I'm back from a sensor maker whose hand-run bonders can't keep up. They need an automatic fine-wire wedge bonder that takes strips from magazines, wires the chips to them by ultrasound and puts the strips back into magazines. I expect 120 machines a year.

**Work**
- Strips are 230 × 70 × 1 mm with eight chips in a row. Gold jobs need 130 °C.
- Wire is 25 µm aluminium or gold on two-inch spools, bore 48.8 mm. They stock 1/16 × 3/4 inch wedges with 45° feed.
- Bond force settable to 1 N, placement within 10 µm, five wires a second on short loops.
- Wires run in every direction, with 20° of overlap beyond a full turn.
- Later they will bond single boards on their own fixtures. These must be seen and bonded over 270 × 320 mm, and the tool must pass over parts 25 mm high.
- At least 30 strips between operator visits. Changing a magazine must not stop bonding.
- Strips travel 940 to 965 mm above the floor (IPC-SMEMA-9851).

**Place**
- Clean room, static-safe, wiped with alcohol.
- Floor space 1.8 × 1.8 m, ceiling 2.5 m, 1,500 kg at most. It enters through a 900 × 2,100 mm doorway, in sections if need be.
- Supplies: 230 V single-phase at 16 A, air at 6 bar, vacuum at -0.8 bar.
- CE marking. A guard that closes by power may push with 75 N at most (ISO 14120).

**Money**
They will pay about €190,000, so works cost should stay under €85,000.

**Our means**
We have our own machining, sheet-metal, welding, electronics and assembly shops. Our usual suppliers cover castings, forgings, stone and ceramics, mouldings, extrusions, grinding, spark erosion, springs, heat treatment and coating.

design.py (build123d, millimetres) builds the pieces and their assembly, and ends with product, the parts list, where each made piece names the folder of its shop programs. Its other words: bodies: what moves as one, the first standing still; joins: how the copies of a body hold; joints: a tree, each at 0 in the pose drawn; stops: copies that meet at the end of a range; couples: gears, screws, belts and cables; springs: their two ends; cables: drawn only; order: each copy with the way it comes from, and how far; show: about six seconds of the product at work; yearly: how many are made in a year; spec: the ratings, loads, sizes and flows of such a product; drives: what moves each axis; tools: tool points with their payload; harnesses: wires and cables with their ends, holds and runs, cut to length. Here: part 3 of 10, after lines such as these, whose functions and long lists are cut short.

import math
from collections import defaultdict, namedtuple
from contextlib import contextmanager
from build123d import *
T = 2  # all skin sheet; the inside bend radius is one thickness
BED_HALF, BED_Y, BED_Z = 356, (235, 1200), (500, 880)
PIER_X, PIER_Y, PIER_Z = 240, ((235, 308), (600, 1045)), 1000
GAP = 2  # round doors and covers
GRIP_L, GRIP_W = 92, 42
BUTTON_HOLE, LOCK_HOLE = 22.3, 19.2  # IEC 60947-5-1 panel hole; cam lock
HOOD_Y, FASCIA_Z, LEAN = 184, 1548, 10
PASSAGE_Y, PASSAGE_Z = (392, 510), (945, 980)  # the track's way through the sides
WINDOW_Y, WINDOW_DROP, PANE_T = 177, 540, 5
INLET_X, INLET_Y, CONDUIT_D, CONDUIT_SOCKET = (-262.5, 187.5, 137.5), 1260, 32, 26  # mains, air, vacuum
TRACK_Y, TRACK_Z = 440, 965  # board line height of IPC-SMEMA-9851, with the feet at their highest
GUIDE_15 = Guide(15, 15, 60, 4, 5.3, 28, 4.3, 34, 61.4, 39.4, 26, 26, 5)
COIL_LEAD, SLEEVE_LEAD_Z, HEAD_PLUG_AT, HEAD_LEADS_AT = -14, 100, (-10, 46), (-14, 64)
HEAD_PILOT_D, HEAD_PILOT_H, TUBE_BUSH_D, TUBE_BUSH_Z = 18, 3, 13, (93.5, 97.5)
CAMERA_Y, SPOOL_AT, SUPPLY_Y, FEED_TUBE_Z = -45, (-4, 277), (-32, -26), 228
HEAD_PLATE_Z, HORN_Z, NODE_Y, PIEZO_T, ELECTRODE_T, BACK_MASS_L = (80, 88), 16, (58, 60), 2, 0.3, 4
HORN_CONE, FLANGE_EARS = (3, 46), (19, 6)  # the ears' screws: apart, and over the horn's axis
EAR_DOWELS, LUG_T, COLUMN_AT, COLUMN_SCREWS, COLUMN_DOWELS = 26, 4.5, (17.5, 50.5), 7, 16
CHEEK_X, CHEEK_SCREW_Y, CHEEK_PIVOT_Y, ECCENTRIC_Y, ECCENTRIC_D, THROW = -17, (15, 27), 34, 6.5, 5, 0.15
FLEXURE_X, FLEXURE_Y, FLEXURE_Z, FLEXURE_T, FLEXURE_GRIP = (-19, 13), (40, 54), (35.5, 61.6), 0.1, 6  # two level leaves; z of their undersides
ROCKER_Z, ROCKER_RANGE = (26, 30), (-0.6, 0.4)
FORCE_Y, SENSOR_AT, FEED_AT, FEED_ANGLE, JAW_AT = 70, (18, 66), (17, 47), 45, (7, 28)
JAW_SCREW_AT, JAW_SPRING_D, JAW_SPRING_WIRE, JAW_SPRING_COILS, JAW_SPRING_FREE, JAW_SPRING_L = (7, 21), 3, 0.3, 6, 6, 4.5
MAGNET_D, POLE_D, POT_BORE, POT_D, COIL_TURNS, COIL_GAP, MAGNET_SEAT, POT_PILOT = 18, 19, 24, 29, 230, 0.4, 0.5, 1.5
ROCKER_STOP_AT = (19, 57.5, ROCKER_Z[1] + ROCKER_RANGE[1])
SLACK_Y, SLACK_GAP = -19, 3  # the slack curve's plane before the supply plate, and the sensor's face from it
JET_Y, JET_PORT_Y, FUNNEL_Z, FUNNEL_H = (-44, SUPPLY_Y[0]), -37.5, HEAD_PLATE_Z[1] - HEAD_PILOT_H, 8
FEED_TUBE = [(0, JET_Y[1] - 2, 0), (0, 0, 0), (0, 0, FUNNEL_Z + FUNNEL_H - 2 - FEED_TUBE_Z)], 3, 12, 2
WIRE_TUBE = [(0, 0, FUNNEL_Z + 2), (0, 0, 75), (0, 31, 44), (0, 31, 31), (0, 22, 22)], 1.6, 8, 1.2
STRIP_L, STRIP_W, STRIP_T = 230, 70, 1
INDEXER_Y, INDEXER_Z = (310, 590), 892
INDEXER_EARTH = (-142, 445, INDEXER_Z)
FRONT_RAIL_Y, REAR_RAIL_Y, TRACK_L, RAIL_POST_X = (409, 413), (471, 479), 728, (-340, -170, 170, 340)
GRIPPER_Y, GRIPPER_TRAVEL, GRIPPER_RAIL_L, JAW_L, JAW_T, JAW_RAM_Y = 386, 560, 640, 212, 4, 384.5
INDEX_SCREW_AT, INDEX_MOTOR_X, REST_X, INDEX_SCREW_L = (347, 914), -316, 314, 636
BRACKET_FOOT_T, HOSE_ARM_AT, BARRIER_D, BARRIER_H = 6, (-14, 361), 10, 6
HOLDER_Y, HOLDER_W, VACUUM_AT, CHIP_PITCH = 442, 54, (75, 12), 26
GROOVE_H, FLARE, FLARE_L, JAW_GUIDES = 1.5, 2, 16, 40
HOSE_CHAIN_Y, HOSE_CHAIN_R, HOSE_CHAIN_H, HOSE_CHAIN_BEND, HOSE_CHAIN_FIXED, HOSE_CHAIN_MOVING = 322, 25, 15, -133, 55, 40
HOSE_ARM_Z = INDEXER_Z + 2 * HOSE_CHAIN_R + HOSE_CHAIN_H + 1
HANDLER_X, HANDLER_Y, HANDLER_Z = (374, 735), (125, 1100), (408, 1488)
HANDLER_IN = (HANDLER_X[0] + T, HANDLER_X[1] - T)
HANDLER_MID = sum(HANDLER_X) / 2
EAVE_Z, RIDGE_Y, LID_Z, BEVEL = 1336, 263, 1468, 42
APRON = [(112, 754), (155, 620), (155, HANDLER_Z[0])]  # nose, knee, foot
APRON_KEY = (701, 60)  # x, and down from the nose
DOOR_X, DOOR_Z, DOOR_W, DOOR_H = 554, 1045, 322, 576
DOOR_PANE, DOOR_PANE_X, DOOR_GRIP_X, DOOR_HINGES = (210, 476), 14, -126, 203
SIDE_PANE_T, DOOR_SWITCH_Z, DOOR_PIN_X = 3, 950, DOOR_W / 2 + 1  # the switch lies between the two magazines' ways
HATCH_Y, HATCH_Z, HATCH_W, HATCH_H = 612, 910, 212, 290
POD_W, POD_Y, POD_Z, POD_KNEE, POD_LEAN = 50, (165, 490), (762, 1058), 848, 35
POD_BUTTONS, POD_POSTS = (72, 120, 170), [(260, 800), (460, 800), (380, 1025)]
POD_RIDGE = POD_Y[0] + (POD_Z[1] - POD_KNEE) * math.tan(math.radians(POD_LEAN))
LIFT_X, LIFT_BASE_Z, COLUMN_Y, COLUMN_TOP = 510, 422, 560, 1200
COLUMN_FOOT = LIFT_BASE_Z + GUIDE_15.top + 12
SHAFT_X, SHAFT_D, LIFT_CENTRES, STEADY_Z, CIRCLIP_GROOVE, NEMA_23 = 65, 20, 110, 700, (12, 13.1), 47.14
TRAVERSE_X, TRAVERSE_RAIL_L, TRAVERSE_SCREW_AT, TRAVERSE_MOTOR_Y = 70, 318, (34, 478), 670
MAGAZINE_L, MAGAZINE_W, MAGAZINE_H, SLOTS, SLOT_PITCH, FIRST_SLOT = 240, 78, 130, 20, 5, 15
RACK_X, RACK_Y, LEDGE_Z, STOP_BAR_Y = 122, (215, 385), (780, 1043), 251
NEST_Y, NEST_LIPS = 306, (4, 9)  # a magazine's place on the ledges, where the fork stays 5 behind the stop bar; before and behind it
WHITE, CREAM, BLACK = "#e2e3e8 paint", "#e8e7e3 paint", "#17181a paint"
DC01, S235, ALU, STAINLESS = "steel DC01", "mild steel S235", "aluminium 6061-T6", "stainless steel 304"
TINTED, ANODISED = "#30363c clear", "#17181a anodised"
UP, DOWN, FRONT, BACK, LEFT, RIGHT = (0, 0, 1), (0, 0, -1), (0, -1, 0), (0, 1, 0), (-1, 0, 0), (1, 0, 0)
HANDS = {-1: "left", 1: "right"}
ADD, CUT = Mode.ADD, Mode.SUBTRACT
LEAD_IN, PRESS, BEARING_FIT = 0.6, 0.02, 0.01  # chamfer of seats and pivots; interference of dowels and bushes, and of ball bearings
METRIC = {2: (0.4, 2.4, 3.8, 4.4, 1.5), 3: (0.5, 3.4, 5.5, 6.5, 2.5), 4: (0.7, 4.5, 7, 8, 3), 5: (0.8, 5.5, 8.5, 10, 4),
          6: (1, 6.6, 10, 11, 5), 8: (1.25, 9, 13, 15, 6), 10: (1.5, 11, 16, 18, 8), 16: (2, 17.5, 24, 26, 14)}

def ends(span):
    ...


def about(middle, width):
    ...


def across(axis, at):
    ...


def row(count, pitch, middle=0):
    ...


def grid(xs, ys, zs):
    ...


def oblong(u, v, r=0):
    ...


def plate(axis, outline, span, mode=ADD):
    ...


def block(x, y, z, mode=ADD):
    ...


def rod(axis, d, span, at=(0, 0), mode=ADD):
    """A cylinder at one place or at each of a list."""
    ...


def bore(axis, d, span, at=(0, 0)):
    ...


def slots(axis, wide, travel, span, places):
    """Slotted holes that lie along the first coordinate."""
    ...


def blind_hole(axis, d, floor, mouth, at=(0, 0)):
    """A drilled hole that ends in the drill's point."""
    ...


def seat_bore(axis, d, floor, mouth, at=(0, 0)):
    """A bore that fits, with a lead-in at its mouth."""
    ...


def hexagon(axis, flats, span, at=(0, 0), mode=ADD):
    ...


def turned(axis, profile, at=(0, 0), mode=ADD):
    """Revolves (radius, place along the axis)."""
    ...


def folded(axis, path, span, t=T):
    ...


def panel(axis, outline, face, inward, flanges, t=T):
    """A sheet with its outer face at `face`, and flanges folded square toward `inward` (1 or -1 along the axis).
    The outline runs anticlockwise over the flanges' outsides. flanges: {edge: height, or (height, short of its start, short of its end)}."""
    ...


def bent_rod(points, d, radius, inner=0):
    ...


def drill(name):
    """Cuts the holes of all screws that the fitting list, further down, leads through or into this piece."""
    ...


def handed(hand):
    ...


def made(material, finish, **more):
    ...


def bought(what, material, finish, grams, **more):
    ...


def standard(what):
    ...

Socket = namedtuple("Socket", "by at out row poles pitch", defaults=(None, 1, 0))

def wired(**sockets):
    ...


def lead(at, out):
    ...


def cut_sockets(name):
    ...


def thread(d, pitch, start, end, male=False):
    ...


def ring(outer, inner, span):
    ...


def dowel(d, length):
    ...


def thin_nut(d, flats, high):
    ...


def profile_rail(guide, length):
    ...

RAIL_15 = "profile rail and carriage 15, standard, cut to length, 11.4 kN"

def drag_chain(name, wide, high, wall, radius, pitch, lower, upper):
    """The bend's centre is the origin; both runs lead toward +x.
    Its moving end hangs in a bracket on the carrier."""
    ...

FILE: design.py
@made("stainless steel 303", "stainless steel", threads=[thread(5, 0.8, (0, 6, 0), (0, 1, 0))])
def make_air_nozzle():  # blows the wire into a slack curve
    with BuildPart() as nozzle:
        turned("Y", [(0, -28), (5, -28), (5, 0), (4.016, 0), (4.016, 5.5), (3.5, 6), (0, 6)])
        bore("Y", 5, (1, 6))
        blind_hole("Y", 4.2, -20, 1)
        bore("Z", 1, (-5, 0), (0, SLACK_Y))
    return nozzle.part


SLACK_SENSOR = "optical slack sensor M8 x 38, convergent beam, sees 10 micron wire at 1 to 5 mm, 24 V"


@bought(SLACK_SENSOR, "brass", "nickel", 12, threads=[thread(8, 1, (0, SLACK_Y + SLACK_GAP, 0), (0, 22, 0), True)])
@wired(lead=lead((0, 22, 0), BACK))
def make_slack_sensor():
    with BuildPart() as sensor:
        rod("Y", 8, (SLACK_Y + SLACK_GAP, 22))
    return sensor.part


@standard("ISO2338 3x30")
def make_end_rod():
    return dowel(3, 30)


@made(STAINLESS, "stainless steel")
def make_feed_tube():  # leads the wire down the hollow sleeve, where the head's leads twist round it
    with BuildPart() as tube:
        bent_rod(*FEED_TUBE)
    return tube.part


@made(ALU, ANODISED)
def make_threading_jet():  # an ejector: air leaves round the eyelet's tail, sucks the wire in and carries it through both tubes
    with BuildPart() as jet:
        block((-8, 9), JET_Y, about(FEED_TUBE_Z, 26))
        blind_hole("Y", 6, JET_Y[1] - 2.8, JET_Y[0], (0, FEED_TUBE_Z))
        bore("Y", 3.1, JET_Y, (0, FEED_TUBE_Z))
        drill("Threading jet")
    return jet.part


@made("stainless steel 303", "stainless steel")
def make_wire_eyelet():  # flared and polished; z = 0 is the jet's face
    seat = 3 + PRESS * 0.75
    with BuildPart() as eyelet:
        turned("Z", [(0.5, -11), (0.9, -11), (0.9, -9), (2.6, -4), (seat, -3.6), (seat, 0), (4.5, 0), (4.5, 3, 1), (3.4, 3), (0.75, 0.35), (0.75, -6), (0.5, -6.15)])
    return eyelet.part


# ---------------------------------------------------------------- bond head
@made(ALU, ANODISED, threads=[thread(4, 0.5, (*SENSOR_AT, HEAD_PLATE_Z[1]), (*SENSOR_AT, HEAD_PLATE_Z[0]))])
@wired(**{name: Socket("Micro-Fit 2x6", (*HEAD_PLUG_AT, HEAD_PLATE_Z[1] + 4), out, RIGHT) for name, out in (("sleeve", FRONT), ("head", BACK))})  # the head is unplugged here
def make_head_plate():
    with BuildPart() as top:
        plate("Z", [(-22, -22, 10), (22, -22, 10), (22, FORCE_Y + 8, 6), (-22, FORCE_Y + 8, 6)], HEAD_PLATE_Z)
        bore("Z", 1.65, HEAD_PLATE_Z)
        seat_bore("Z", HEAD_PILOT_D, FUNNEL_Z, HEAD_PLATE_Z[1])  # for the sleeve's pilot
        bore("Z", ECCENTRIC_D, HEAD_PLATE_Z, (CHEEK_X, ECCENTRIC_Y))
        bore("Z", 10, (HEAD_PLATE_Z[0], HEAD_PLATE_Z[0] + POT_PILOT), (0, FORCE_Y))  # locates the force pot
        bore("Z", 4, HEAD_PLATE_Z, SENSOR_AT)
        slots("Z", 4.4, 10, HEAD_PLATE_Z, [(HEAD_LEADS_AT[0] - 5, HEAD_LEADS_AT[1])])  # the leads to the plug are laid in from the side
        drill("Head plate")
    return top.part


@made(ALU, ANODISED)
def make_head_cheek():
    with BuildPart() as cheek:
        plate("X", [(2, 32, 6), (30, 32, 6), (38, 60, 10), (38, HEAD_PLATE_Z[0]), (2, HEAD_PLATE_Z[0])], about(CHEEK_X, 6))
        plate("Z", oblong(about(CHEEK_X, 2), about(ECCENTRIC_Y, 4), 0.9), (HEAD_PLATE_Z[0] - 3, HEAD_PLATE_Z[0]), CUT)  # for the eccentric's pin
        drill("Head cheek")
    return cheek.part


@made("brass C360", "brass")
def make_clamp_eccentric():  # swings the cheek about its dowel until the jaws are in line with the wedge's feed hole; the cheek's screws then lock it
    low, high = HEAD_PLATE_Z
    with BuildPart() as eccentric:
        rod("Z", ECCENTRIC_D - 0.03, (low, high - 0.1))
        rod("Z", 1.97, (low - 2.5, low), (0, THROW))
        block(ECCENTRIC_D, 1.6, (high - 1.1, high), CUT)  # for a screwdriver
    return eccentric.part


LEAF_SEATS = (FLEXURE_Z[0] + FLEXURE_T, FLEXURE_Z[1])


@made(ALU, ANODISED)
def make_head_column():  # the leaves' ends butt against its spine, whose foot is the rocker's upper stop
    spine, nose, (low, high), stop, top = FLEXURE_X[1], FLEXURE_X[1] - FLEXURE_GRIP, LEAF_SEATS, ROCKER_STOP_AT[2], HEAD_PLATE_Z[0]
    with BuildPart() as column:
        block((spine, 22), (FLEXURE_Y[0], FLEXURE_Y[1] + 7), (stop, top))
        block((nose, spine), FLEXURE_Y, (low, high))
        drill("Head column")
    return column.part


@made("aluminium 7075-T6", "aluminium")
def make_flexure_post():  # ties the leaves' moving ends together
    with BuildPart() as post:
        block((FLEXURE_X[0], FLEXURE_X[0] + FLEXURE_GRIP), FLEXURE_Y, LEAF_SEATS)
        drill("Flexure post")
    return post.part


@bought("shoulder screw 3 x 5, M2 x 4", "stainless steel 303", "stainless steel", 0.7, threads=[thread(2, 0.4, (0, 0, 0), (0, 0, 4), True)])
def make_rocker_stop():  # its head is the rocker's lower stop, with 90 MPa in the leaves
    with BuildPart() as screw:
        turned("Z", [(0, 4), (1, 4), (1, 0), (1.5, 0), (1.5, -5), (2.5, -5), (2.5, -7), (0, -7)])
        hexagon("Z", 2, (-7, -5.7), mode=CUT)
    return screw.part


@made("stainless spring steel 301", "stainless steel", flexible=True)
def make_flexure():  # two of them guide the wedge plumb, with 0.7 N/mm: 0.1 of overtravel moves it 0.3 micron aside
    with BuildPart() as leaf:
        plate("Z", oblong(FLEXURE_X, FLEXURE_Y, 1), (0, FLEXURE_T))
        drill("Flexure")
    return leaf.part


@made(STAINLESS, "stainless steel")
def make_flexure_bar():
    with BuildPart() as bar:
        plate("Z", oblong(FLEXURE_GRIP, FLEXURE_Y[1] - FLEXURE_Y[0], 1), (0, 1.5))
        drill("Flexure bar")
    return bar.part


@made("aluminium 7075-T6", "aluminium")
def make_rocker():  # the transducer's holder
    (left, _), (front, back), pad = FLEXURE_X, FLEXURE_Y, FLEXURE_X[0] + FLEXURE_GRIP
    with BuildPart() as rocker:
        plate("Z", [(left, front), (pad, front), (-4, 50, 4.5), (23, 50, 3), (23, FORCE_Y, 3), (10, FORCE_Y + 12.5, 6), (pad, FORCE_Y + 12.5, 6), (pad, back + 9, 4.5), (left, back + 4)], ROCKER_Z)
        block((left, pad), FLEXURE_Y, (ROCKER_Z[1], FLEXURE_Z[0]))
        rod("Z", POLE_D + 2 * COIL_GAP - 0.05, (ROCKER_Z[1], ROCKER_Z[1] + 1), (0, FORCE_Y))  # centres the force coil
        for hand in HANDS:
            block((hand * 6.5, hand * 15.5), (NODE_Y[0] - LUG_T, NODE_Y[0]), (HORN_Z + 3, ROCKER_Z[0]))  # lugs for the flange's ears
        drill("Rocker")
    return rocker.part


@made("titanium grade 5", "titanium")
def make_horn():  # with stack, back mass and bolt, three half waves at 100 kHz; the nodes lie at y 10, 36 and 59, the last in the flange
    rear = NODE_Y[0] - 2 * PIEZO_T - ELECTRODE_T
    with BuildPart() as horn:
        turned("Y", [(0, -3.5), (2, -3.5), (2, HORN_CONE[0]), (5, HORN_CONE[1]), (5, rear), (0, rear)])
        bore("Z", 1.6, 6)  # bond horn bore for a 1/16 inch tool
        with Locations(Pos(0, HORN_Z, 0) * Rot(FEED_ANGLE - 90, 0, 0)):
            Cylinder(0.6, 16, mode=CUT)  # the wire's way
        drill("Horn")
    return horn.part


@bought("piezo ring PZT-8, 10 x 5 x 2, silvered", "ceramic", "#b8b09a plastic", 0.9)
def make_piezo_ring():
    return ring(10, 5, (0, PIEZO_T))


@made("phosphor bronze", "nickel")
@wired(lead=Socket("solder", (0, ELECTRODE_T / 2, -8), DOWN))
def make_electrode():  # live, between two rings; horn, flange and back mass are the return
    with BuildPart() as electrode:
        rod("Y", 10, (0, ELECTRODE_T))
        plate("Y", oblong(2.5, (-8, 0), 1), (0, ELECTRODE_T))  # solder tab
        bore("Y", 5, (0, ELECTRODE_T))
    return electrode.part


@made("PTFE", "white plastic")
def make_stack_sleeve():  # centres a pair of rings, and keeps their electrode off the bolt
    return ring(4.9, 4.1, (0, 2 * PIEZO_T))


@made(STAINLESS, "stainless steel")
@wired(lead=Socket("weld", (-14, NODE_Y[1], FLANGE_EARS[1] - 2.2), BACK))
def make_node_flange():  # its narrow arms let the stack swell and shrink at the node
    low, high = about(FLANGE_EARS[1], 7)
    half = [(2.2, -5.2, 4), (5.2, -2.2, 4), (5.2, low - 1, 0.5), (6.5, low, 0.5), (15.5, low, 1), (15.5, high, 1), (6, high, 1), (6, 5.5, 0.5), (4, 4, 0.5), (2.2, 5.2, 2)]
    with BuildPart() as flange:
        plate("Y", half + [(-x, *rest) for x, *rest in half[::-1]], NODE_Y)
        bore("Y", 4 + PRESS, NODE_Y)  # reamed: it centres the stack's bolt
        drill("Node flange")
    return flange.part


@made("stainless steel 303", "stainless steel")
def make_back_mass():
    return ring(10, 4.5, (0, BACK_MASS_L))


@bought("bonding wedge 1/16 x 3/4 inch, 45 degree feed, for 25 micron wire", "tungsten carbide", "steel", 0.5)
def make_wedge():
    with BuildPart() as wedge:
        turned("Z", [(0, 0), (0.2, 0), (0.794, 4), (0.794, 19), (0, 19)])  # bond tool 1.588 x 19
        block(2, (-1, -0.68), (4, 19), CUT)  # flat for the set screw
        plate("X", [(-0.025, 0), (-0.3, 0.275), (-0.3, 0)], 1, CUT)  # toe and heel leave a bond foot 0.05 long
        plate("X", [(0.025, 0), (0.3, 0), (0.3, 0.09), (0.06, 0.09)], 1, CUT)
        with Locations(Pos(0, 0.53, 0.5) * Rot(FEED_ANGLE - 90, 0, 0)):
            Cylinder(0.025, 1.26, mode=CUT)  # the feed hole comes out behind the heel, and the wire runs under the foot
    return wedge.part


@made("copper winding", "copper")
@wired(lead=lead((COIL_GAP - POT_BORE / 2, 0, 2), LEFT))
def make_force_coil():  # 0.24 mWb cross it: 5.6 N/A and 6.8 ohm, so 0.27 A give 1.5 N at the wedge, and 0.1 A carry the rocker
    return ring(POT_BORE - 2 * COIL_GAP, POLE_D + 2 * COIL_GAP, (0, 10))


@made("free-cutting steel 11SMnPb30", "nickel")
def make_force_pot():  # a recess in its floor centres the magnet
    seat = MAGNET_D / 2 + 0.04
    with BuildPart() as pot:
        turned("Z", [(0, POT_PILOT), (4.98, POT_PILOT), (4.98, -28), (POT_D / 2, -28), (POT_D / 2, -46), (POT_BORE / 2, -46),
                     (POT_BORE / 2, -32 - MAGNET_SEAT), (seat, -32 - MAGNET_SEAT), (seat, -32), (0, -32)])
        drill("Force pot")
    return pot.part


@standard("MAGNET 18x10")
def make_force_magnet():
    return dowel(MAGNET_D, 10)


@made("free-cutting steel 11SMnPb30", "nickel")
def make_pole_piece():  # turns the magnet's flux outward through the coil; its rim centres it on the magnet
    with BuildPart() as pole:
        rod("Z", POLE_D, (0, 4 + MAGNET_SEAT))
        bore("Z", MAGNET_D + 0.08, (4, 4 + MAGNET_SEAT))
    return pole.part


TOUCHDOWN_SENSOR = "inductive touchdown sensor M4 x 61 with lock nut, analogue, 12 V"


@bought(TOUCHDOWN_SENSOR, STAINLESS, "stainless steel", 5, threads=[thread(4, 0.5, (0, 0, 30), (0, 0, 61), True)])
@wired(lead=lead((0, 0, 61), UP))
def make_touchdown_sensor():
    return dowel(4, 61)


@bought(TOUCHDOWN_SENSOR, STAINLESS, "stainless steel", 0.5, threads=[thread(4, 0.5, (0, 0, 0), (0, 0, 2))])
def make_touchdown_nut():
    return thin_nut(4, 7, 2)


FEED_STAGE = "piezo linear actuator stage 22 x 17 x 8, stroke 2, 3 N, 48 V"


@bought(FEED_STAGE, STAINLESS, "stainless steel", 8)
@wired(lead=lead((2, 11, 0), BACK))
def make_feed_stage():
    with BuildPart() as base:
        block((0, 4), 22, 17)
        for hand in HANDS:
            block((4, 7), 22, (hand * 5.55, hand * 8.5))
        drill("Feed stage")
    return base.part


@bought(FEED_STAGE, STAINLESS, "stainless steel", 5)
def make_feed_slider():
    with BuildPart() as slider:
        block((4.05, 8), 20, 11)
        drill("Feed slider")
    return slider.part


FIXED_JAW = [(5, 5), (9, 5), (13, 24), (13, 33, 3), (28, 50, 3), (20, 58, 3), (2, 40, 3), (2, 22)]
MOVING_JAW = [(5, 5), (9, 5), (11, 22), (11, 32, 2), (3, 32, 2), (3, 22)]
JAW_THROAT = oblong((-4, 5), (9, 60), 0.5)  # between the jaws, above the pads that grip the wire


@made("stainless steel 420", "stainless steel")
def make_fixed_jaw():  # pad and seat of both jaws are ground to the actuator, so that the pads just meet at 0 V
    with BuildPart() as jaw:
        plate("X", FIXED_JAW, (-6, -0.01))
        plate("Y", JAW_THROAT, (0, 30), CUT)
        drill("Fixed jaw")
    return jaw.part


@made("stainless steel 420", "stainless steel")
def make_moving_jaw():
    with BuildPart() as jaw:
        plate("X", MOVING_JAW, (0.01, 7))
        plate("Y", JAW_THROAT, (0, 30), CUT)
        drill("Moving jaw")
    return jaw.part


@made(STAINLESS, "stainless steel")
def make_jaw_spring():  # 0.6 N/mm: its 0.9 N and 0.17 of the stretched actuator hold 25 micron wire with twice its breaking load
    return ring(JAW_SPRING_D, JAW_SPRING_D - 2 * JAW_SPRING_WIRE, (0, JAW_SPRING_L))

JAW_ACTUATOR = "amplified multilayer piezo actuator 10 x 10 x 9, stroke 0.3, 2 N, 48 V"


@bought(JAW_ACTUATOR, STAINLESS, "dark grey paint", 3)
@wired(lead=lead((-1, -5, 0), FRONT))
def make_jaw_actuator():
    with BuildPart() as case:
        block(8, 10, 10)
        block((0, 4), 5.1, 5.1, CUT)
        drill("Jaw actuator")
    return case.part


@bought(JAW_ACTUATOR, STAINLESS, "stainless steel", 1)
def make_jaw_plunger():
    with BuildPart() as plunger:
        block((0.05, 5), 5, 5)
        drill("Jaw plunger")
    return plunger.part


@made(STAINLESS, "stainless steel")
def make_wire_tube():  # ends in line with the horn's hole, the jaws and the wedge
    with BuildPart() as tube:
        bent_rod(*WIRE_TUBE)
    return tube.part


@made("stainless steel 303", "stainless steel")
def make_wire_funnel():  # turns round the feed tube's end, and leads the wire into the wire tube without a step against it
    with BuildPart() as funnel:
        turned("Z", [(0.825, 0), (2.2, 0), (2.2, FUNNEL_H), (1.7, FUNNEL_H), (1.7, FUNNEL_H - 2.5), (0.55, FUNNEL_H - 4.5), (0.55, 2.2), (0.825, 2.05)])
    return funnel.part


# ---------------------------------------------------------------- indexer
@made("aluminium tooling plate", "aluminium")
@wired(ring=Socket("ring M4", INDEXER_EARTH, BACK, UP))  # the heaters' mains wires lie on it
def make_indexer_base():
    with BuildPart() as base:
        plate("Z", oblong(TRACK_L, INDEXER_Y, 6), (BED_Z[1], INDEXER_Z))
        drill("Indexer base")
    return base.part


@made(DC01, BLACK)
def make_deck_cover():  # closes the gap between window and indexer
    front, back, top = HOOD_Y + 8, INDEXER_Y[0], TRACK_Z - 15
    with BuildPart() as cover:
        folded("X", [(back, BED_Z[1] + 1), (back, top), (front, top), (front, top - 20)], 2 * PIER_X - 20)
        drill("Deck cover")
    return cover.part


@made(ALU, "aluminium")
def make_rail_post():
    with BuildPart() as post:
        plate("X", [(0, 0), (52, 0), (52, 10), (12, 10, 4.5), (12, 63), (0, 63)], 20)
        with BuildSketch():
            with Locations((0, 33)):
                SlotCenterToCenter(22, 6.6, rotation=90)  # sets the track's width
        extrude(amount=10, mode=CUT)
        drill("Rail post")
    return post.part


@made(STAINLESS, "stainless steel")
def make_front_track_rail():
    with BuildPart() as rail:
        block(TRACK_L, FRONT_RAIL_Y, (TRACK_Z - 30, TRACK_Z))
        chamfer(rail.edges().filter_by(Axis.Y).group_by(Axis.Z)[-1], 2)  # lead-in
        drill("Front track rail")
    return rail.part


def flared(middle, mouth, half=TRACK_L / 2):
    """An edge along the track that opens toward both ends."""
    return [(-half, mouth), (FLARE_L - half, middle), (half - FLARE_L, middle), (half, mouth)]


GROOVE_Y = TRACK_Y + STRIP_W / 2 + 0.2
GROOVE_SIDE = flared(TRACK_Z, TRACK_Z - FLARE) + flared(TRACK_Z + GROOVE_H, TRACK_Z + GROOVE_H + FLARE)[::-1]
ANVIL_FENCE = flared(2 * TRACK_Y - GROOVE_Y, 2 * TRACK_Y - GROOVE_Y - FLARE, JAW_L / 2)


@made(STAINLESS, "stainless steel")
def make_rear_track_rail():  # the strip's edge runs in its groove, whose mouths take a strip that is 2 high, low or aside
    with BuildPart() as groove:
        plate("Y", GROOVE_SIDE, REAR_RAIL_Y)
        plate("Z", flared(GROOVE_Y, GROOVE_Y + FLARE) + [(x, REAR_RAIL_Y[1]) for x in ends(TRACK_L)[::-1]], about(TRACK_Z, 10), CUT)
    with BuildPart() as rail:
        block(TRACK_L, REAR_RAIL_Y, (TRACK_Z - 30, TRACK_Z + 5))
        add(groove.part, mode=CUT)
        drill("Rear track rail")
    return rail.part


@bought(RAIL_15, "bearing steel", "ground steel", 930)
def make_gripper_rail():
    return profile_rail(GUIDE_15, GRIPPER_RAIL_L)


SCREW_STEPPER = "lead screw stepper motor 17 x 48, Tr8 x 8, cut to length, 2 A"


@bought(SCREW_STEPPER, "laminated steel", "black paint", 364)
@wired(lead=lead((21.15, 0, -41), RIGHT))
def make_screw_motor():
    with BuildPart() as motor:
        block(42.3, 42.3, (-48, 0))
        chamfer(motor.edges().filter_by(Axis.Z), 4.5)
        rod("Z", 22, (0, 2))  # NEMA 17 pilot
        bore("Z", 8.1, (-20, 2))
        drill("Screw motor")
    return motor.part


def lead_screw(length):
    with BuildPart() as screw:
        rod("Z", 8, (-19.9, length))
    return screw.part


@bought(SCREW_STEPPER, STAINLESS, "steel", 210)
def make_gripper_screw():
    return lead_screw(INDEX_SCREW_L)


@bought(SCREW_STEPPER, STAINLESS, "steel", 125)
def make_traverse_screw():
    return lead_screw(380)


@bought(SCREW_STEPPER, "brass", "brass", 14)
def make_lead_nut():
    with BuildPart() as nut:
        turned("Z", [(4.05, -10), (5.1, -10), (5.1, 0), (11, 0), (11, 3.5), (4.05, 3.5)])
        drill("Lead nut")
    return nut.part


def motor_bracket(name, drop, foot=0):
    """Stands `drop` under the screw's axis, which is z. foot: the thickness of a toe that is screwed down from above."""
    with BuildPart() as bracket:
        plate("Z", [(-21, -drop), (21, -drop), (21, 21, 3), (-21, 21, 3)], (0, 8))
        if foot:
            block(24, (-drop, foot - drop), (8, 20))
        bore("Z", 22.1, (0, 8))
        drill(name)
    return bracket.part


@made(ALU, "aluminium")
def make_gripper_motor_bracket():
    return motor_bracket("Gripper motor bracket", INDEX_SCREW_AT[1] - INDEXER_Z, BRACKET_FOOT_T)


@made("acetal (POM)", "black plastic")
def make_screw_rest():
    with BuildPart() as rest:
        plate("X", [(-16, INDEXER_Z - INDEX_SCREW_AT[1]), (16, INDEXER_Z - INDEX_SCREW_AT[1]), (16, 7, 4.5), (28, 7, 2), (28, 21, 4), (-16, 21, 4)], 10)
        block((5, 17), 24, (INDEXER_Z - INDEX_SCREW_AT[1], INDEXER_Z - INDEX_SCREW_AT[1] + BRACKET_FOOT_T))  # screwed down from above
        bore("X", 8.1, 10)
        drill("Screw rest")
    return rest.part


@made(ALU, ANODISED)
def make_gripper_body():
    y, z = INDEX_SCREW_AT
    with BuildPart() as body:
        plate("Z", [(-22, y + 10), (10, y + 10, 4.5), (10, y), (22, y), (22, FRONT_RAIL_Y[0] - 1), (-22, FRONT_RAIL_Y[0] - 1)], (920, 930))
        block((10, 22), about(y, 28), (z - 13, 930))
        bore("X", 10.3, (10, 22), INDEX_SCREW_AT)
        block((10, 22), about(y, 10.3), (z, 930), CUT)  # a fork: screw and nut lift out
        drill("Gripper body")
    return body.part


@made("stainless steel 420", "stainless steel")
def make_gripper_anvil():
    half = [(12, 930), (12, 955, 6.5), (JAW_L / 2, 955), (JAW_L / 2, TRACK_Z - FLARE), (JAW_L / 2 - FLARE_L, TRACK_Z + 0.8)]  # its ends lead the strip in
    with BuildPart() as anvil:
        plate("Y", half + [(-x, *rest) for x, *rest in half[::-1]], (398, FRONT_RAIL_Y[0] - 1))
        plate("Z", ANVIL_FENCE + [(x, TRACK_Y) for x in ends(JAW_L)[::-1]], (TRACK_Z, TRACK_Z + 1), CUT)  # leaves a fence for the strip's edge
        drill("Gripper anvil")
    return anvil.part


@made("stainless steel 420", "stainless steel")
def make_gripper_jaw():  # shut behind the strip, its nose pushes it the last bit, to 3 inside the output magazine
    half, lip, grip = [(27, JAW_RAM_Y - 8, 3), (27, 394, 3.2), (JAW_L / 2, 398)], (TRACK_Y - STRIP_W / 2 + 0.2, FRONT_RAIL_Y[0] - 1), TRACK_Z + STRIP_T
    nose = LIFT_X - MAGAZINE_L / 2 + 3 - GRIPPER_TRAVEL / 2
    with BuildPart() as jaw:
        plate("Z", half + [(JAW_L / 2, lip[0], 3.2), (nose, lip[0]), (nose, lip[1]), (-JAW_L / 2, lip[1])] + [(-x, *rest) for x, *rest in half[::-1]], (grip, grip + JAW_T))
        block(2 * nose, (JAW_RAM_Y - 8, lip[0]), (grip, grip + 1), CUT)  # clears the anvil's fence
        block((JAW_L / 2, nose), (JAW_RAM_Y, lip[1]), (grip + 1.8, grip + JAW_T), CUT)  # goes into the magazine's slot
        drill("Gripper jaw")
    return jaw.part


@bought("drag chain 10 x 10 inside, R 25, 19 links, travel 560", "pa6 glass filled", "black plastic", 55)
def make_gripper_chain():  # 33 of the moving run stay straight at the end of the travel
    fixed, floor = HOSE_CHAIN_FIXED - HOSE_CHAIN_BEND, -HOSE_CHAIN_R - 0.36 * HOSE_CHAIN_H
    links = drag_chain("Gripper chain", 16, HOSE_CHAIN_H, 3, HOSE_CHAIN_R, 20, fixed, HOSE_CHAIN_MOVING - HOSE_CHAIN_BEND)
    with BuildPart() as chain:
        add(links)
        block((fixed - 2, fixed + 16), 5, (floor - 0.5, floor + 1))  # tongue for the hoses' tie
    return chain.part


@made(STAINLESS, "stainless steel")
def make_hose_arm():  # carries the gripper chain's end
    front, web = HOSE_CHAIN_Y - 11, HOSE_CHAIN_Y + 16
    with BuildPart() as arm:
        folded("X", [(front, HOSE_ARM_Z), (web, HOSE_ARM_Z), (web, 930), (HOSE_ARM_AT[1] + 5, 930)], about(HOSE_ARM_AT[0], 16))
        plate("Z", [(HOSE_ARM_AT[0], front), (HOSE_CHAIN_MOVING + 18, front, 3), (HOSE_CHAIN_MOVING + 18, web - 5, 3), (HOSE_ARM_AT[0], web - 5)], (HOSE_ARM_Z, HOSE_ARM_Z + T))
        drill("Hose arm")
    return arm.part


@made(DC01, BLACK)
def make_bed_tray():  # from the indexer to the electrics box
    with BuildPart() as tray:
        panel("Z", oblong(72, (INDEXER_Y[1] - 14, BED_Y[1])), INDEXER_Z + T, -1, {1: (INDEXER_Z + T - BED_Z[1], 18, 0), 3: (INDEXER_Z + T - BED_Z[1], 0, 18)})
        drill("Bed tray")
    return tray.part


JAW_CYLINDER = "guided air cylinder 12 x 5 with yoke and two guide rods 8 in ball bushes, 4 N m, 6 bar"


@bought(JAW_CYLINDER, "aluminium", "aluminium", 105)
def make_jaw_cylinder():
    with BuildPart() as barrel:
        plate("Z", oblong(54, 25, 3), (0, 30))
        bore("Z", 8.05, (0, 30), [(x, 0) for x in ends(JAW_GUIDES)])
        bore("Z", 6.1, (8, 30))
        drill("Jaw cylinder")
    return barrel.part


@bought(JAW_CYLINDER, STAINLESS, "stainless steel", 60)
def make_jaw_rod():
    with BuildPart() as ram:
        plate("Z", oblong(54, 16, 3), (31.5, 37))
        bore("Z", 6.5, (31.5, 37), [(x, 0) for x in ends(18)])  # for the body's screws
        rod("Z", 6, (9.5, 37))
        rod("Z", 8, (2, 37), [(x, 0) for x in ends(JAW_GUIDES)])
        drill("Jaw rod")
    return ram.part


HOLDER_CYLINDER = "guided air cylinder 20 x 5 with table, 6 bar"


@bought(HOLDER_CYLINDER, "aluminium", "aluminium", 330)
def make_holder_cylinder():
    with BuildPart() as barrel:
        plate("Z", oblong(110, 40, 3), (0, 32))
        bore("Z", 10.1, (2, 32), [(x, 0) for x in row(3, 28)])
        drill("Holder cylinder")
    return barrel.part


@bought(HOLDER_CYLINDER, "steel", "nickel", 240)
def make_holder_table():
    with BuildPart() as table:
        plate("Z", oblong(80, 38, 3), (37, 45))
        rod("Z", 10, (8, 37), [(x, 0) for x in row(3, 28)])
        drill("Holder table")
    return table.part


@made("ceramic machinable", "white plastic")
def make_heat_barrier():  # four glass-mica posts, their stainless screws and the air between pass 0.12 W/K: under a block at 150 C the table stays below 50
    return ring(BARRIER_D, METRIC[4][1], (0, BARRIER_H))


@bought("conical spring washer DIN 6796 M4, 4.3 x 9 x 1, 4 kN, drawn as fitted", "spring steel", "blackened steel", 0.4)
def make_spring_washer():  # its 0.3 of travel takes up the 0.04 by which the hot stack grows
    return ring(9, 4.3, (0, 1))


HEATER_EARTH = (-100, 18, 0)


@made(ALU, "nickel")
@wired(ring=Socket("ring M3", HEATER_EARTH, LEFT, DOWN))
def make_heater_block():
    with BuildPart() as heater:
        plate("Z", oblong(STRIP_L, HOLDER_W, 3), (0, 14))
        for hand in HANDS:
            blind_hole("X", 6.5, hand * (STRIP_L / 2 - 61), hand * STRIP_L / 2, (0, 7))  # cartridge heaters
        drill("Heater block")
    return heater.part


@bought("cartridge heater 6.5 x 60, 230 V 100 W, with thermocouple", STAINLESS, "stainless steel", 11)
@wired(lead=lead((36, 0, 0), RIGHT))
def make_cartridge_heater():
    with BuildPart() as heater:
        rod("X", 6.46, 60)
        rod("X", 5.5, (30, 36))  # ceramic head
    return heater.part


@bought("thermal cut-out, ceramic bimetal thermostat with hand reset, opens at 180 C, 250 V 10 A", "ceramic", "white plastic", 7)
@wired(lead=Socket("spade 6.3", (0, 0, 22), UP, RIGHT, 2, 10))
def make_thermal_cutout():
    with BuildPart() as cutout:
        plate("Z", oblong(12, 32, 5), (0, 1))
        turned("Z", [(0, 0), (8.1, 0), (8.1, 4.5), (7.5, 4.5), (7.5, 13), (1.5, 13), (1.5, 17), (0, 17)])
        for x in ends(10):
            block(about(x, 0.8), 6.3, (13, 22))
        drill("Thermal cutout")
    return cutout.part


VACUUM_LANDS = [oblong(about(x, CHIP_PITCH - 3), about(TRACK_Y - HOLDER_Y, 26), 1) for x in row(8, CHIP_PITCH)]


@made(ALU, "nickel")
def make_vacuum_plate():  # a land under each chip, and 1900 mm2 of groove round them, which draw the strip down with 150 N
    y, long = TRACK_Y - HOLDER_Y, 8 * CHIP_PITCH
    with BuildPart() as chuck:
        plate("Z", oblong(STRIP_L, HOLDER_W, 3), (0, 8))
        plate("Z", oblong(long + 3, about(y, 32), 2), (7.4, 8), CUT)
        for land in VACUUM_LANDS:
            plate("Z", land, (7.4, 8))
        plate("Z", oblong(long + 5, about(y, 5), 2), (0, 2), CUT)  # gallery
        plate("Z", oblong(about(VACUUM_AT[0], 5), (y - 2, VACUUM_AT[1] + 2.5), 2), (0, 2), CUT)
        bore("Z", 1.5, (0, 8), grid(row(9, CHIP_PITCH), y, 0))
        drill("Vacuum plate")
    return chuck.part


@bought("substrate strip 230 x 70 x 1 with eight chips", "FR4", "gold", 32, prop=True)
def make_strip():
    with BuildPart() as strip:
        plate("Z", oblong(STRIP_L, STRIP_W, 2), (0, STRIP_T))
        with Locations((0, 0, STRIP_T + 0.15)), GridLocations(CHIP_PITCH, 1, 8, 1):
            Box(8, 8, 0.3)
    return strip.part


# ---------------------------------------------------------------- handler housings
def handler_wall_outline(low):
    (nose, knee, foot), (front, back) = APRON, HANDLER_Y
    return [(foot[0], low), (back, low), (back, LID_Z - 1), (RIDGE_Y + 4, LID_Z - 1), (RIDGE_Y + 4, HANDLER_Z[1] - T), (RIDGE_Y, HANDLER_Z[1] - T),
            (front, EAVE_Z), (front, nose[1]), nose, knee]


JAMB = 6  # the edge of that outline beside the door
SIDE_LIGHT = [(150, 975, 4), (255, 975, 4), (255, 1435, 4), (150, 1322, 4)]


def inner_wall(hand):
    span = (HANDLER_X[0], HANDLER_IN[0])
    with BuildPart() as wall:
        panel("X", handler_wall_outline(HANDLER_Z[0]), HANDLER_X[0], 1, {JAMB: (DOOR_X - DOOR_W / 2 - GAP - HANDLER_X[0], 1, 1)})
        plate("X", SIDE_LIGHT, span, CUT)
        plate("X", oblong(PASSAGE_Y, PASSAGE_Z, 4), span, CUT)
        handed(hand)
        drill(f"Inner wall {HANDS[hand]}")
    return wall.part


@made(DC01, CREAM)
def make_inner_wall_left():
    return inner_wall(-1)


@made(DC01, CREAM)
def make_inner_wall_right():
    return inner_wall(1)


SIDE_PULL, SIDE_HOLES, SIDE_VENT = (740, 513), [(190, 510), (380, 570)], (about(955, 130), about(1400, 4))


def outer_wall(hand):
    span = (HANDLER_IN[1], HANDLER_X[1])
    with BuildPart() as wall:
        panel("X", handler_wall_outline(HANDLER_Z[0] + BEVEL), HANDLER_X[1], -1, {JAMB: (HANDLER_X[1] - DOOR_X - DOOR_W / 2 - GAP, 1, 1)})
        plate("X", oblong(about(HATCH_Y, HATCH_W + GAP), about(HATCH_Z, HATCH_H + GAP), 2), span, CUT)
        plate("X", oblong(about(SIDE_PULL[0], GRIP_L - 6), about(SIDE_PULL[1], GRIP_W - 6), 2), span, CUT)
        plate("X", oblong((TRACK_Y - 70, TRACK_Y + 40), about(TRACK_Z, 44), 16), span, CUT)  # into the pod
        bore("X", METRIC[5][1], span, SIDE_HOLES)  # for the transport brace
        plate("X", oblong(*SIDE_VENT, 1.5), span, CUT)  # vent slit
        handed(hand)
        drill(f"Outer wall {HANDS[hand]}")
    return wall.part


@made(DC01, CREAM)
def make_outer_wall_left():
    return outer_wall(-1)


@made(DC01, CREAM)
def make_outer_wall_right():
    return outer_wall(1)


def cut_bevel(span):
    x, z = HANDLER_X[1], HANDLER_Z[0]
    plate("Y", [(x - BEVEL, z), (x, z), (x, z + BEVEL)], span, CUT)


def apron_face(hand):
    """Where the key switch sits on the apron's undercut face."""
    nose, knee = (Vector(hand * APRON_KEY[0], *p) for p in APRON[:2])
    down = (knee - nose).normalized()
    return Plane(nose + down * APRON_KEY[1], RIGHT, down.cross(Vector(RIGHT))).location


def apron(hand):
    with BuildPart() as front:
        folded("X", [(APRON[0][0] + 30, APRON[0][1]), *APRON], HANDLER_IN)
        cut_bevel((HANDLER_Y[0], RIDGE_Y))
        with Locations(apron_face(1)):
            Cylinder(BUTTON_HOLE / 2, 4 * T, mode=CUT)
        handed(hand)
        drill(f"Apron {HANDS[hand]}")
    return front.part


@made(DC01, CREAM)
def make_apron_left():
    return apron(-1)


@made(DC01, CREAM)
def make_apron_right():
    return apron(1)


APRON_FASTENERS, APRON_SCREWS = grid(about(10, 176), 566, 0), grid(about(10, 246), 584, 0)  # x from the handler's middle, z


@made(S235, CREAM, threads=[thread(6, 1, (x, -2.5, z), (x, 2.5, z)) for x, z, _ in APRON_FASTENERS])
def make_apron_bar():
    with BuildPart() as bar:
        block(HANDLER_IN[1] - HANDLER_IN[0], 5, (550, 600))
        bore("Y", 6, 5, APRON_FASTENERS)
        drill("Apron bar")
    return bar.part


@bought("slotted panel screw M6 x 10, head 22", STAINLESS, "stainless steel", 11, threads=[thread(6, 1, (0, 0, -1), (0, 0, -10), True)])
def make_panel_screw():
    with BuildPart() as screw:
        turned("Z", [(0, -10), (3, -10), (3, 0), (11, 0), (11, 3.5, 2.5), (0, 3.5)])
        block(2, 14, (1.5, 3.5), CUT)
    return screw.part


def handler_back(hand):
    with BuildPart() as back:
        panel("Y", oblong(HANDLER_IN, (HANDLER_Z[0], HANDLER_Z[1] - T)), HANDLER_Y[1], -1, {2: (30, 3, 3)})
        cut_bevel(HANDLER_Y)
        bore("Y", CONDUIT_D + 0.3, (HANDLER_Y[1] - T, HANDLER_Y[1]), (HANDLER_MID, 500))  # cable gland
        handed(hand)
        drill(f"Handler back {HANDS[hand]}")
    return back.part


@made(DC01, CREAM)
def make_handler_back_left():
    return handler_back(-1)


@made(DC01, CREAM)
def make_handler_back_right():
    return handler_back(1)


FLOOR_Y = (APRON[2][0] + T, HANDLER_Y[1] - T)


def handler_floor(hand):
    (inner, outer), low = HANDLER_IN, HANDLER_Z[0]
    with BuildPart() as floor:
        folded("Y", [(inner, low), (HANDLER_X[1] - BEVEL, low), (outer, low + BEVEL - T), (outer, low + BEVEL + 20)], FLOOR_Y)
        handed(hand)
        drill(f"Handler floor {HANDS[hand]}")
    return floor.part


@made(DC01, CREAM)
def make_handler_floor_left():
    return handler_floor(-1)


@made(DC01, CREAM)
def make_handler_floor_right():
    return handler_floor(1)


@made(DC01, CREAM)
def make_handler_brow():
    wide, top = HANDLER_IN[1] - HANDLER_IN[0], HANDLER_Z[1] - T
    with BuildPart() as brow:
        folded("X", [(RIDGE_Y + 35, top), (RIDGE_Y, top), (HANDLER_Y[0] + 1.5, EAVE_Z + 1.5)], wide)
        for hand in HANDS:
            block((hand * (wide / 2 - 3), hand * wide / 2), (RIDGE_Y + 4, RIDGE_Y + 35), (top - T, top), CUT)  # clears the lid's bends
        drill("Handler brow")
    return brow.part


@made(DC01, CREAM)
def make_handler_lid():
    half = (HANDLER_X[1] - HANDLER_X[0]) / 2
    with BuildPart() as lid:
        folded("Y", [(half, LID_Z), (half, HANDLER_Z[1]), (-half, HANDLER_Z[1]), (-half, LID_Z)], (RIDGE_Y + 5, HANDLER_Y[1]))
        drill("Handler lid")
    return lid.part


@made(DC01, CREAM)
def make_handler_door():  # turned over, it serves the other side
    with BuildPart() as door:
        panel("Y", oblong(DOOR_W, DOOR_H), 0, 1, dict.fromkeys(range(4), 15))
        plate("Y", oblong(about(DOOR_PANE_X, DOOR_PANE[0]), DOOR_PANE[1], 22), (0, T), CUT)
        plate("Y", oblong(about(DOOR_GRIP_X, GRIP_W - 6), GRIP_L - 6, 2), (0, T), CUT)
        drill("Handler door")
    return door.part


@made("PC ESD", TINTED)
def make_door_pane():
    with BuildPart() as pane:
        plate("Y", oblong(DOOR_PANE[0] + 24, DOOR_PANE[1] + 24, 20), (0, PANE_T))
    return pane.part


@made("PC ESD", TINTED)
def make_side_pane():
    with BuildPart() as pane:
        plate("X", [(143, 965, 4), (265, 965, 4), (265, 1456, 4), (143, 1325, 4)], SIDE_PANE_T)
    return pane.part


@made(DC01, CREAM)
def make_hatch():
    with BuildPart() as hatch:
        plate("Z", oblong(HATCH_W, HATCH_H, 2), (-T, 0))
        bore("Z", LOCK_HOLE, (-T, 0), (52 - HATCH_W / 2, 0))
        drill("Hatch")
    return hatch.part


POD = [(POD_Y[1], POD_Z[1]), (POD_RIDGE, POD_Z[1]), (POD_Y[0], POD_KNEE), (POD_Y[0], POD_Z[0]), (POD_Y[1], POD_Z[0])]
POD_SEAM = (POD_Y[0] + 40, POD_Z[0])  # welded and dressed


def pod_face(up):
    """A button's place, so far up the pod's slope."""
    return Pos(0, POD_Y[0], POD_KNEE) * Rot(90 - POD_LEAN, 0, 0) * Pos(0, up, 0)


@made(DC01, CREAM)
def make_pod_band():
    with BuildPart() as band:
        folded("X", POD[:-1] + [POD_SEAM], POD_W - T)
        with Locations(*[pod_face(up) for up in POD_BUTTONS]):
            Cylinder(BUTTON_HOLE / 2, 4 * T, mode=CUT)
    return band.part


@made(DC01, CREAM)
def make_pod_cheek():
    with BuildPart() as cheek:
        plate("X", [POD[0], *[(y, z, 2 * T) for y, z in POD[1:4]], POD[4]], T)
    return cheek.part


@made(DC01, CREAM)
def make_pod_back():
    with BuildPart() as back:
        folded("X", [POD_SEAM, POD[-1], (POD_Y[1], POD_Z[1] - T)], POD_W - T)
    return back.part


@made(S235, CREAM)
def make_pod_post():
    with BuildPart() as post:
        rod("X", 10, POD_W - T)
        drill("Pod post")
    return post.part


def hanger_rail(hand):
    with BuildPart() as rail:
        block((0, hand * 40), 1020, (-40, 0))
        drill(f"Hanger rail {HANDS[hand]}")
    return rail.part


@made(ALU, CREAM)
def make_hanger_rail_left():
    return hanger_rail(-1)


@made(ALU, CREAM)
def make_hanger_rail_right():
    return hanger_rail(1)


@made(ALU, "aluminium")
def make_hanger_spacer():
    return ring(30, 11, (0, HANDLER_X[0] - BED_HALF))


@bought("hexagon flange bolt EN 1665 M10 x 40, 8.8", "steel", "zinc steel", 37, threads=[thread(10, 1.5, (0, 0, -14), (0, 0, -40), True)])
def make_hanger_bolt():  # its flange spreads the clamping force over the handler's wall
    with BuildPart() as bolt:
        turned("Z", [(0, -40), (4.1, -40), (5, -39.1), (5, 0), (11, 0), (11, 1.5), (7, 3), (0, 3)])
        hexagon("Z", 16, (0, 9.2))
    return bolt.part


GLAND, CONDUIT_GLAND = "cable gland M20 with lock nut", "conduit fitting M32 for corrugated conduit 22 x 26, with seal and lock nut"


def gland(d, cable):
    with BuildPart() as body:
        hexagon("Z", d + 4, (0, 18))
        turned("Z", [(0, -10), (d / 2, -10), (d / 2, 18), (d / 2 + 1.5, 18), (d / 2 + 1.5, 26, 4), (0, 26)])
        bore("Z", cable, (-10, 26))
    return body.part


def gland_nut(d):
    with BuildPart() as nut:
        hexagon("Z", d + 6, (-6, 0))
        bore("Z", d, (-6, 0))
    return nut.part


@bought(GLAND, "PA6", "grey plastic", 10, threads=[thread(20, 1.5, (0, 0, 0), (0, 0, -10), True)])
@wired(outside=Socket("open", (0, 0, 26), DOWN))
def make_gland():
    return gland(20, 11)


@bought(GLAND, "PA6", "grey plastic", 11, threads=[thread(20, 1.5, (0, 0, 0), (0, 0, -10), True)])
@wired(outside=Socket("open", (0, 0, 26), DOWN))
def make_hose_gland():  # with a reducing seal
    return gland(20, 6)


@bought(GLAND, "PA6", "grey plastic", 2, threads=[thread(20, 1.5, (0, 0, 0), (0, 0, -6))])
def make_gland_nut():
    return gland_nut(20)


@bought(CONDUIT_GLAND, "PA6", "grey plastic", 28, threads=[thread(CONDUIT_D, 1.5, (0, 0, 0), (0, 0, -10), True)])
def make_conduit_gland():
    with BuildPart() as fitting:
        add(gland(CONDUIT_D, 24))
        bore("Z", CONDUIT_SOCKET, (4, 26))  # grips the conduit's end
    return fitting.part


@bought(CONDUIT_GLAND, "PA6", "grey plastic", 4, threads=[thread(CONDUIT_D, 1.5, (0, 0, 0), (0, 0, -6))])
def make_conduit_nut():
    return gland_nut(CONDUIT_D)


@bought("passive distribution box, twelve M8 sockets, with 16-core lead, 24 V 2 A", "PBT-GF30", "#c8a820 plastic", 190)
@wired(lead=lead((0, 70, 8), BACK), **{f"{HANDS[hand]}_{n}": Socket("M8 4", (hand * 13, y, 20), UP, RIGHT) for hand in HANDS for n, y in enumerate(row(6, 18), 1)})
def make_distribution_box():
    with BuildPart() as box:
        plate("Z", oblong(54, 140, 4), (0, 20))
        cut_sockets("Distribution box")
        drill("Distribution box")
    return box.part


# ---------------------------------------------------------------- magazine lifts, in the lift frame
@made("aluminium tooling plate", "aluminium")
def make_lift_base():
    with BuildPart() as base:
        plate("Z", oblong(2 * RACK_X + 22, (RACK_Y[0], 740), 4), (LIFT_BASE_Z - 12, LIFT_BASE_Z))
        drill("Lift base")
    return base.part


def rack_side(hand):
    front, back = RACK_Y
    with BuildPart() as side:
        plate("X", [(front, LIFT_BASE_Z), (back, LIFT_BASE_Z), (back, LEDGE_Z[1] + 20, 3), (NEST_Y, LEDGE_Z[1] + 20, 6), (STOP_BAR_Y - 6, LEDGE_Z[1] + 8, 3),
                    (STOP_BAR_Y - 6, 1005, 12), (front, 870, 6)], 8)
        drill(f"Rack side {HANDS[hand]}")
    return side.part


@made(ALU, "aluminium")
def make_rack_side_left():
    return rack_side(-1)


@made(ALU, "aluminium")
def make_rack_side_right():
    return rack_side(1)


def ledge(name, length):
    """Slid in from the door, a magazine meets the rear lip and drops into the nest."""
    front, back = about(NEST_Y - RACK_Y[1] + length / 2, MAGAZINE_W + 0.6)
    low, high = NEST_LIPS
    with BuildPart() as bar:
        plate("X", [(-length / 2, -12), (length / 2, -12), (length / 2, high), (back + 2, high), (back + 2, low), (back, 0), (front, 0), (front - 1, low),
                    (6 - length / 2, low), (-length / 2, 0)], LEDGE_W)
        drill(name)
    return bar.part


LEDGE_L, LEDGE_W = (170, 126), 12


@made(ALU, "aluminium")
def make_lower_ledge():
    return ledge("Lower ledge", LEDGE_L[0])


@made(ALU, "aluminium")
def make_upper_ledge():
    return ledge("Upper ledge", LEDGE_L[1])


@made(ALU, "aluminium")
def make_stop_bar():
    with BuildPart() as bar:
        lugs = [corner for x in (70, -70) for corner in ((x + 11, 0, 3.5), (x + 11, 20, 2), (x - 11, 20, 2), (x - 11, 0, 3.5))]
        plate("Y", [(-RACK_X, -34), (RACK_X, -34), (RACK_X, 0), *lugs, (-RACK_X, 0)], 12)
        drill("Stop bar")
    return bar.part


@bought(RAIL_15, "bearing steel", "ground steel", 465)
def make_traverse_rail():
    return profile_rail(GUIDE_15, TRAVERSE_RAIL_L)


@made(ALU, "aluminium")
def make_traverse_motor_bracket():
    return motor_bracket("Traverse motor bracket", TRAVERSE_SCREW_AT[1] - LIFT_BASE_Z)


@made(ALU, "aluminium")
def make_traverse_plate():
    (front, back), (left, right) = about(COLUMN_Y, 140), about(TRAVERSE_SCREW_AT[0], 42)
    with BuildPart() as table:
        plate("Z", [(-95, front, 4), (95, front, 4), (95, back, 4), (right, back), (right, back - 14, 6.5), (left, back - 14, 6.5), (left, back), (-95, back, 4)], (COLUMN_FOOT - 12, COLUMN_FOOT))
        drill("Traverse plate")
    return table.part


@made(ALU, "aluminium")
def make_nut_block():
    with BuildPart() as lug:
        block(32, (0, 14), (COLUMN_FOOT - TRAVERSE_SCREW_AT[1], 14))
        bore("Y", 10.3, (0, 14))
        drill("Nut block")
    return lug.part


@made(ALU, ANODISED)
def make_column_back():  # its tongue covers the whole face of the traverse's home sensor
    (left, right), low, thick = about(TRAVERSE_SCREW_AT[0], 26), COLUMN_FOOT - 26, (COLUMN_Y + 58, COLUMN_Y + 70)
    with BuildPart() as back:
        plate("Y", [(-95, COLUMN_FOOT), (left, COLUMN_FOOT, 4.5), (left, low, 2), (right, low, 2), (right, COLUMN_FOOT, 4.5), (95, COLUMN_FOOT), (95, COLUMN_TOP), (-95, COLUMN_TOP)], thick)
        bore("Y", 12, thick, TRAVERSE_SCREW_AT)
        drill("Column back")
    return back.part


@made(ALU, "aluminium")
def make_column_top():
    span = (COLUMN_TOP, COLUMN_TOP + 10)
    half = [(95, COLUMN_Y - 30, 4), (95, COLUMN_Y + 70, 4), (34, COLUMN_Y + 85, 8), (34, COLUMN_Y + 144, 4)]
    with BuildPart() as top:
        plate("Z", half + [(-x, *rest) for x, *rest in half[::-1]], span)
        seat_bore("Z", 34, *span, (0, COLUMN_Y))
        with BuildSketch(across("Z", COLUMN_TOP)), Locations((0, COLUMN_Y + LIFT_CENTRES)):  # NEMA 23, in slots that tension the belt
            SlotCenterToCenter(3, 38.4, rotation=90)
            with GridLocations(NEMA_23, NEMA_23, 2, 2):
                SlotCenterToCenter(3, 4.5, rotation=90)
        extrude(amount=10, mode=CUT)
        drill("Column top")
    return top.part


@made("hardened shaft steel", "ground steel")
def make_guide_shaft():
    with BuildPart() as shaft:
        rod("Z", SHAFT_D, (0, COLUMN_TOP - COLUMN_FOOT))
        chamfer(shaft.edges().filter_by(GeomType.CIRCLE), 1)
        drill("Guide shaft")
    return shaft.part


@bought("set collar 20 x 32 x 14", "steel", "blackened steel", 52)
def make_stop_collar():
    with BuildPart() as collar:
        rod("Z", 32, 14)
        bore("Z", SHAFT_D + 0.04, 14)
        drill("Stop collar")
    return collar.part


@bought("linear ball bush 20 x 32 x 80, long", "bearing steel", "steel", 180)
def make_ball_bush():
    return ring(32.01, SHAFT_D + 0.04, (0, 80))


@made(ALU, ANODISED)
def make_lift_carriage():
    with BuildPart() as carriage:
        plate("Z", oblong(180, (-38, 26), 4), (0, 80))
        for hand in HANDS:
            seat_bore("Z", 32 - PRESS, 0, 80, (hand * SHAFT_X, 0))  # ball bush
        bore("Z", 24.5, (0, 80))
        drill("Lift carriage")
    return carriage.part


@made(ALU, "aluminium")
def make_lift_fork():
    with BuildPart() as fork:
        plate("Z", oblong(160, (-MAGAZINE_W / 2 - 5, COLUMN_Y - TRACK_Y - 22), 3), (-10, 0))
        for side in (-1, 1):
            edge = side * (MAGAZINE_W / 2 + 0.2)
            plate("X", [(edge, 0), (edge + side * 4, 0), (edge + side * 4, 4), (edge + side * 1.5, 4), (edge, 2.5)], 150)  # lips with a lead-in
        bore("Z", 4, (-10, 0))
        drill("Lift fork")
    return fork.part


@made("stainless steel 303", "stainless steel")
def make_locating_pin():  # stands in the fork, and holds the magazine against the strip's push
    with BuildPart() as pin:
        turned("Z", [(0, -9), (1.6, -9), (2.013, -8), (2.013, 0), (3.9, 0), (3.9, 1), (1.2, 3.7), (0, 3.7)])
    return pin.part


BALL_SCREW = "ball screw and nut 12 x 4, thread 480 long, 8.8 kN"


@bought(BALL_SCREW, "bearing steel", "ground steel", 440)
def make_lift_screw():  # z = 0 is the column top's underside
    low = STEADY_Z + 12 - COLUMN_TOP
    with BuildPart() as screw:
        turned("Z", [(0, low - 10), (4, low - 10), (4, low), (6, low), (6, -7), (5, -7), (5, 21), (4, 21), (4, 40), (0, 40)])
    return screw.part


@bought(BALL_SCREW, "bearing steel", "steel", 150)
def make_lift_nut():
    with BuildPart() as nut:
        turned("Z", [(6.05, -30), (12, -30), (12, 0), (20, 0), (20, 10), (6.05, 10)])
        for side in (-1, 1):
            block(40, (side * 15, side * 20), (0, 10), CUT)
        drill("Lift nut")
    return nut.part


SCREW_SUPPORT = "fixed screw support, flanged, 10 mm, paired angular bearings with lock nut"


@bought(SCREW_SUPPORT, "steel", "blackened steel", 190)
def make_screw_support():
    with BuildPart() as housing:
        plate("Z", oblong(42, 42, 5), (10, 20))
        rod("Z", 33.96, (-7, 10))
        bore("Z", 16.1, (-7, 20))
        drill("Screw support")
    return housing.part


@bought(SCREW_SUPPORT, "bearing steel", "steel", 30)
def make_support_ring():
    return ring(16, 9.99, (-7, 20))
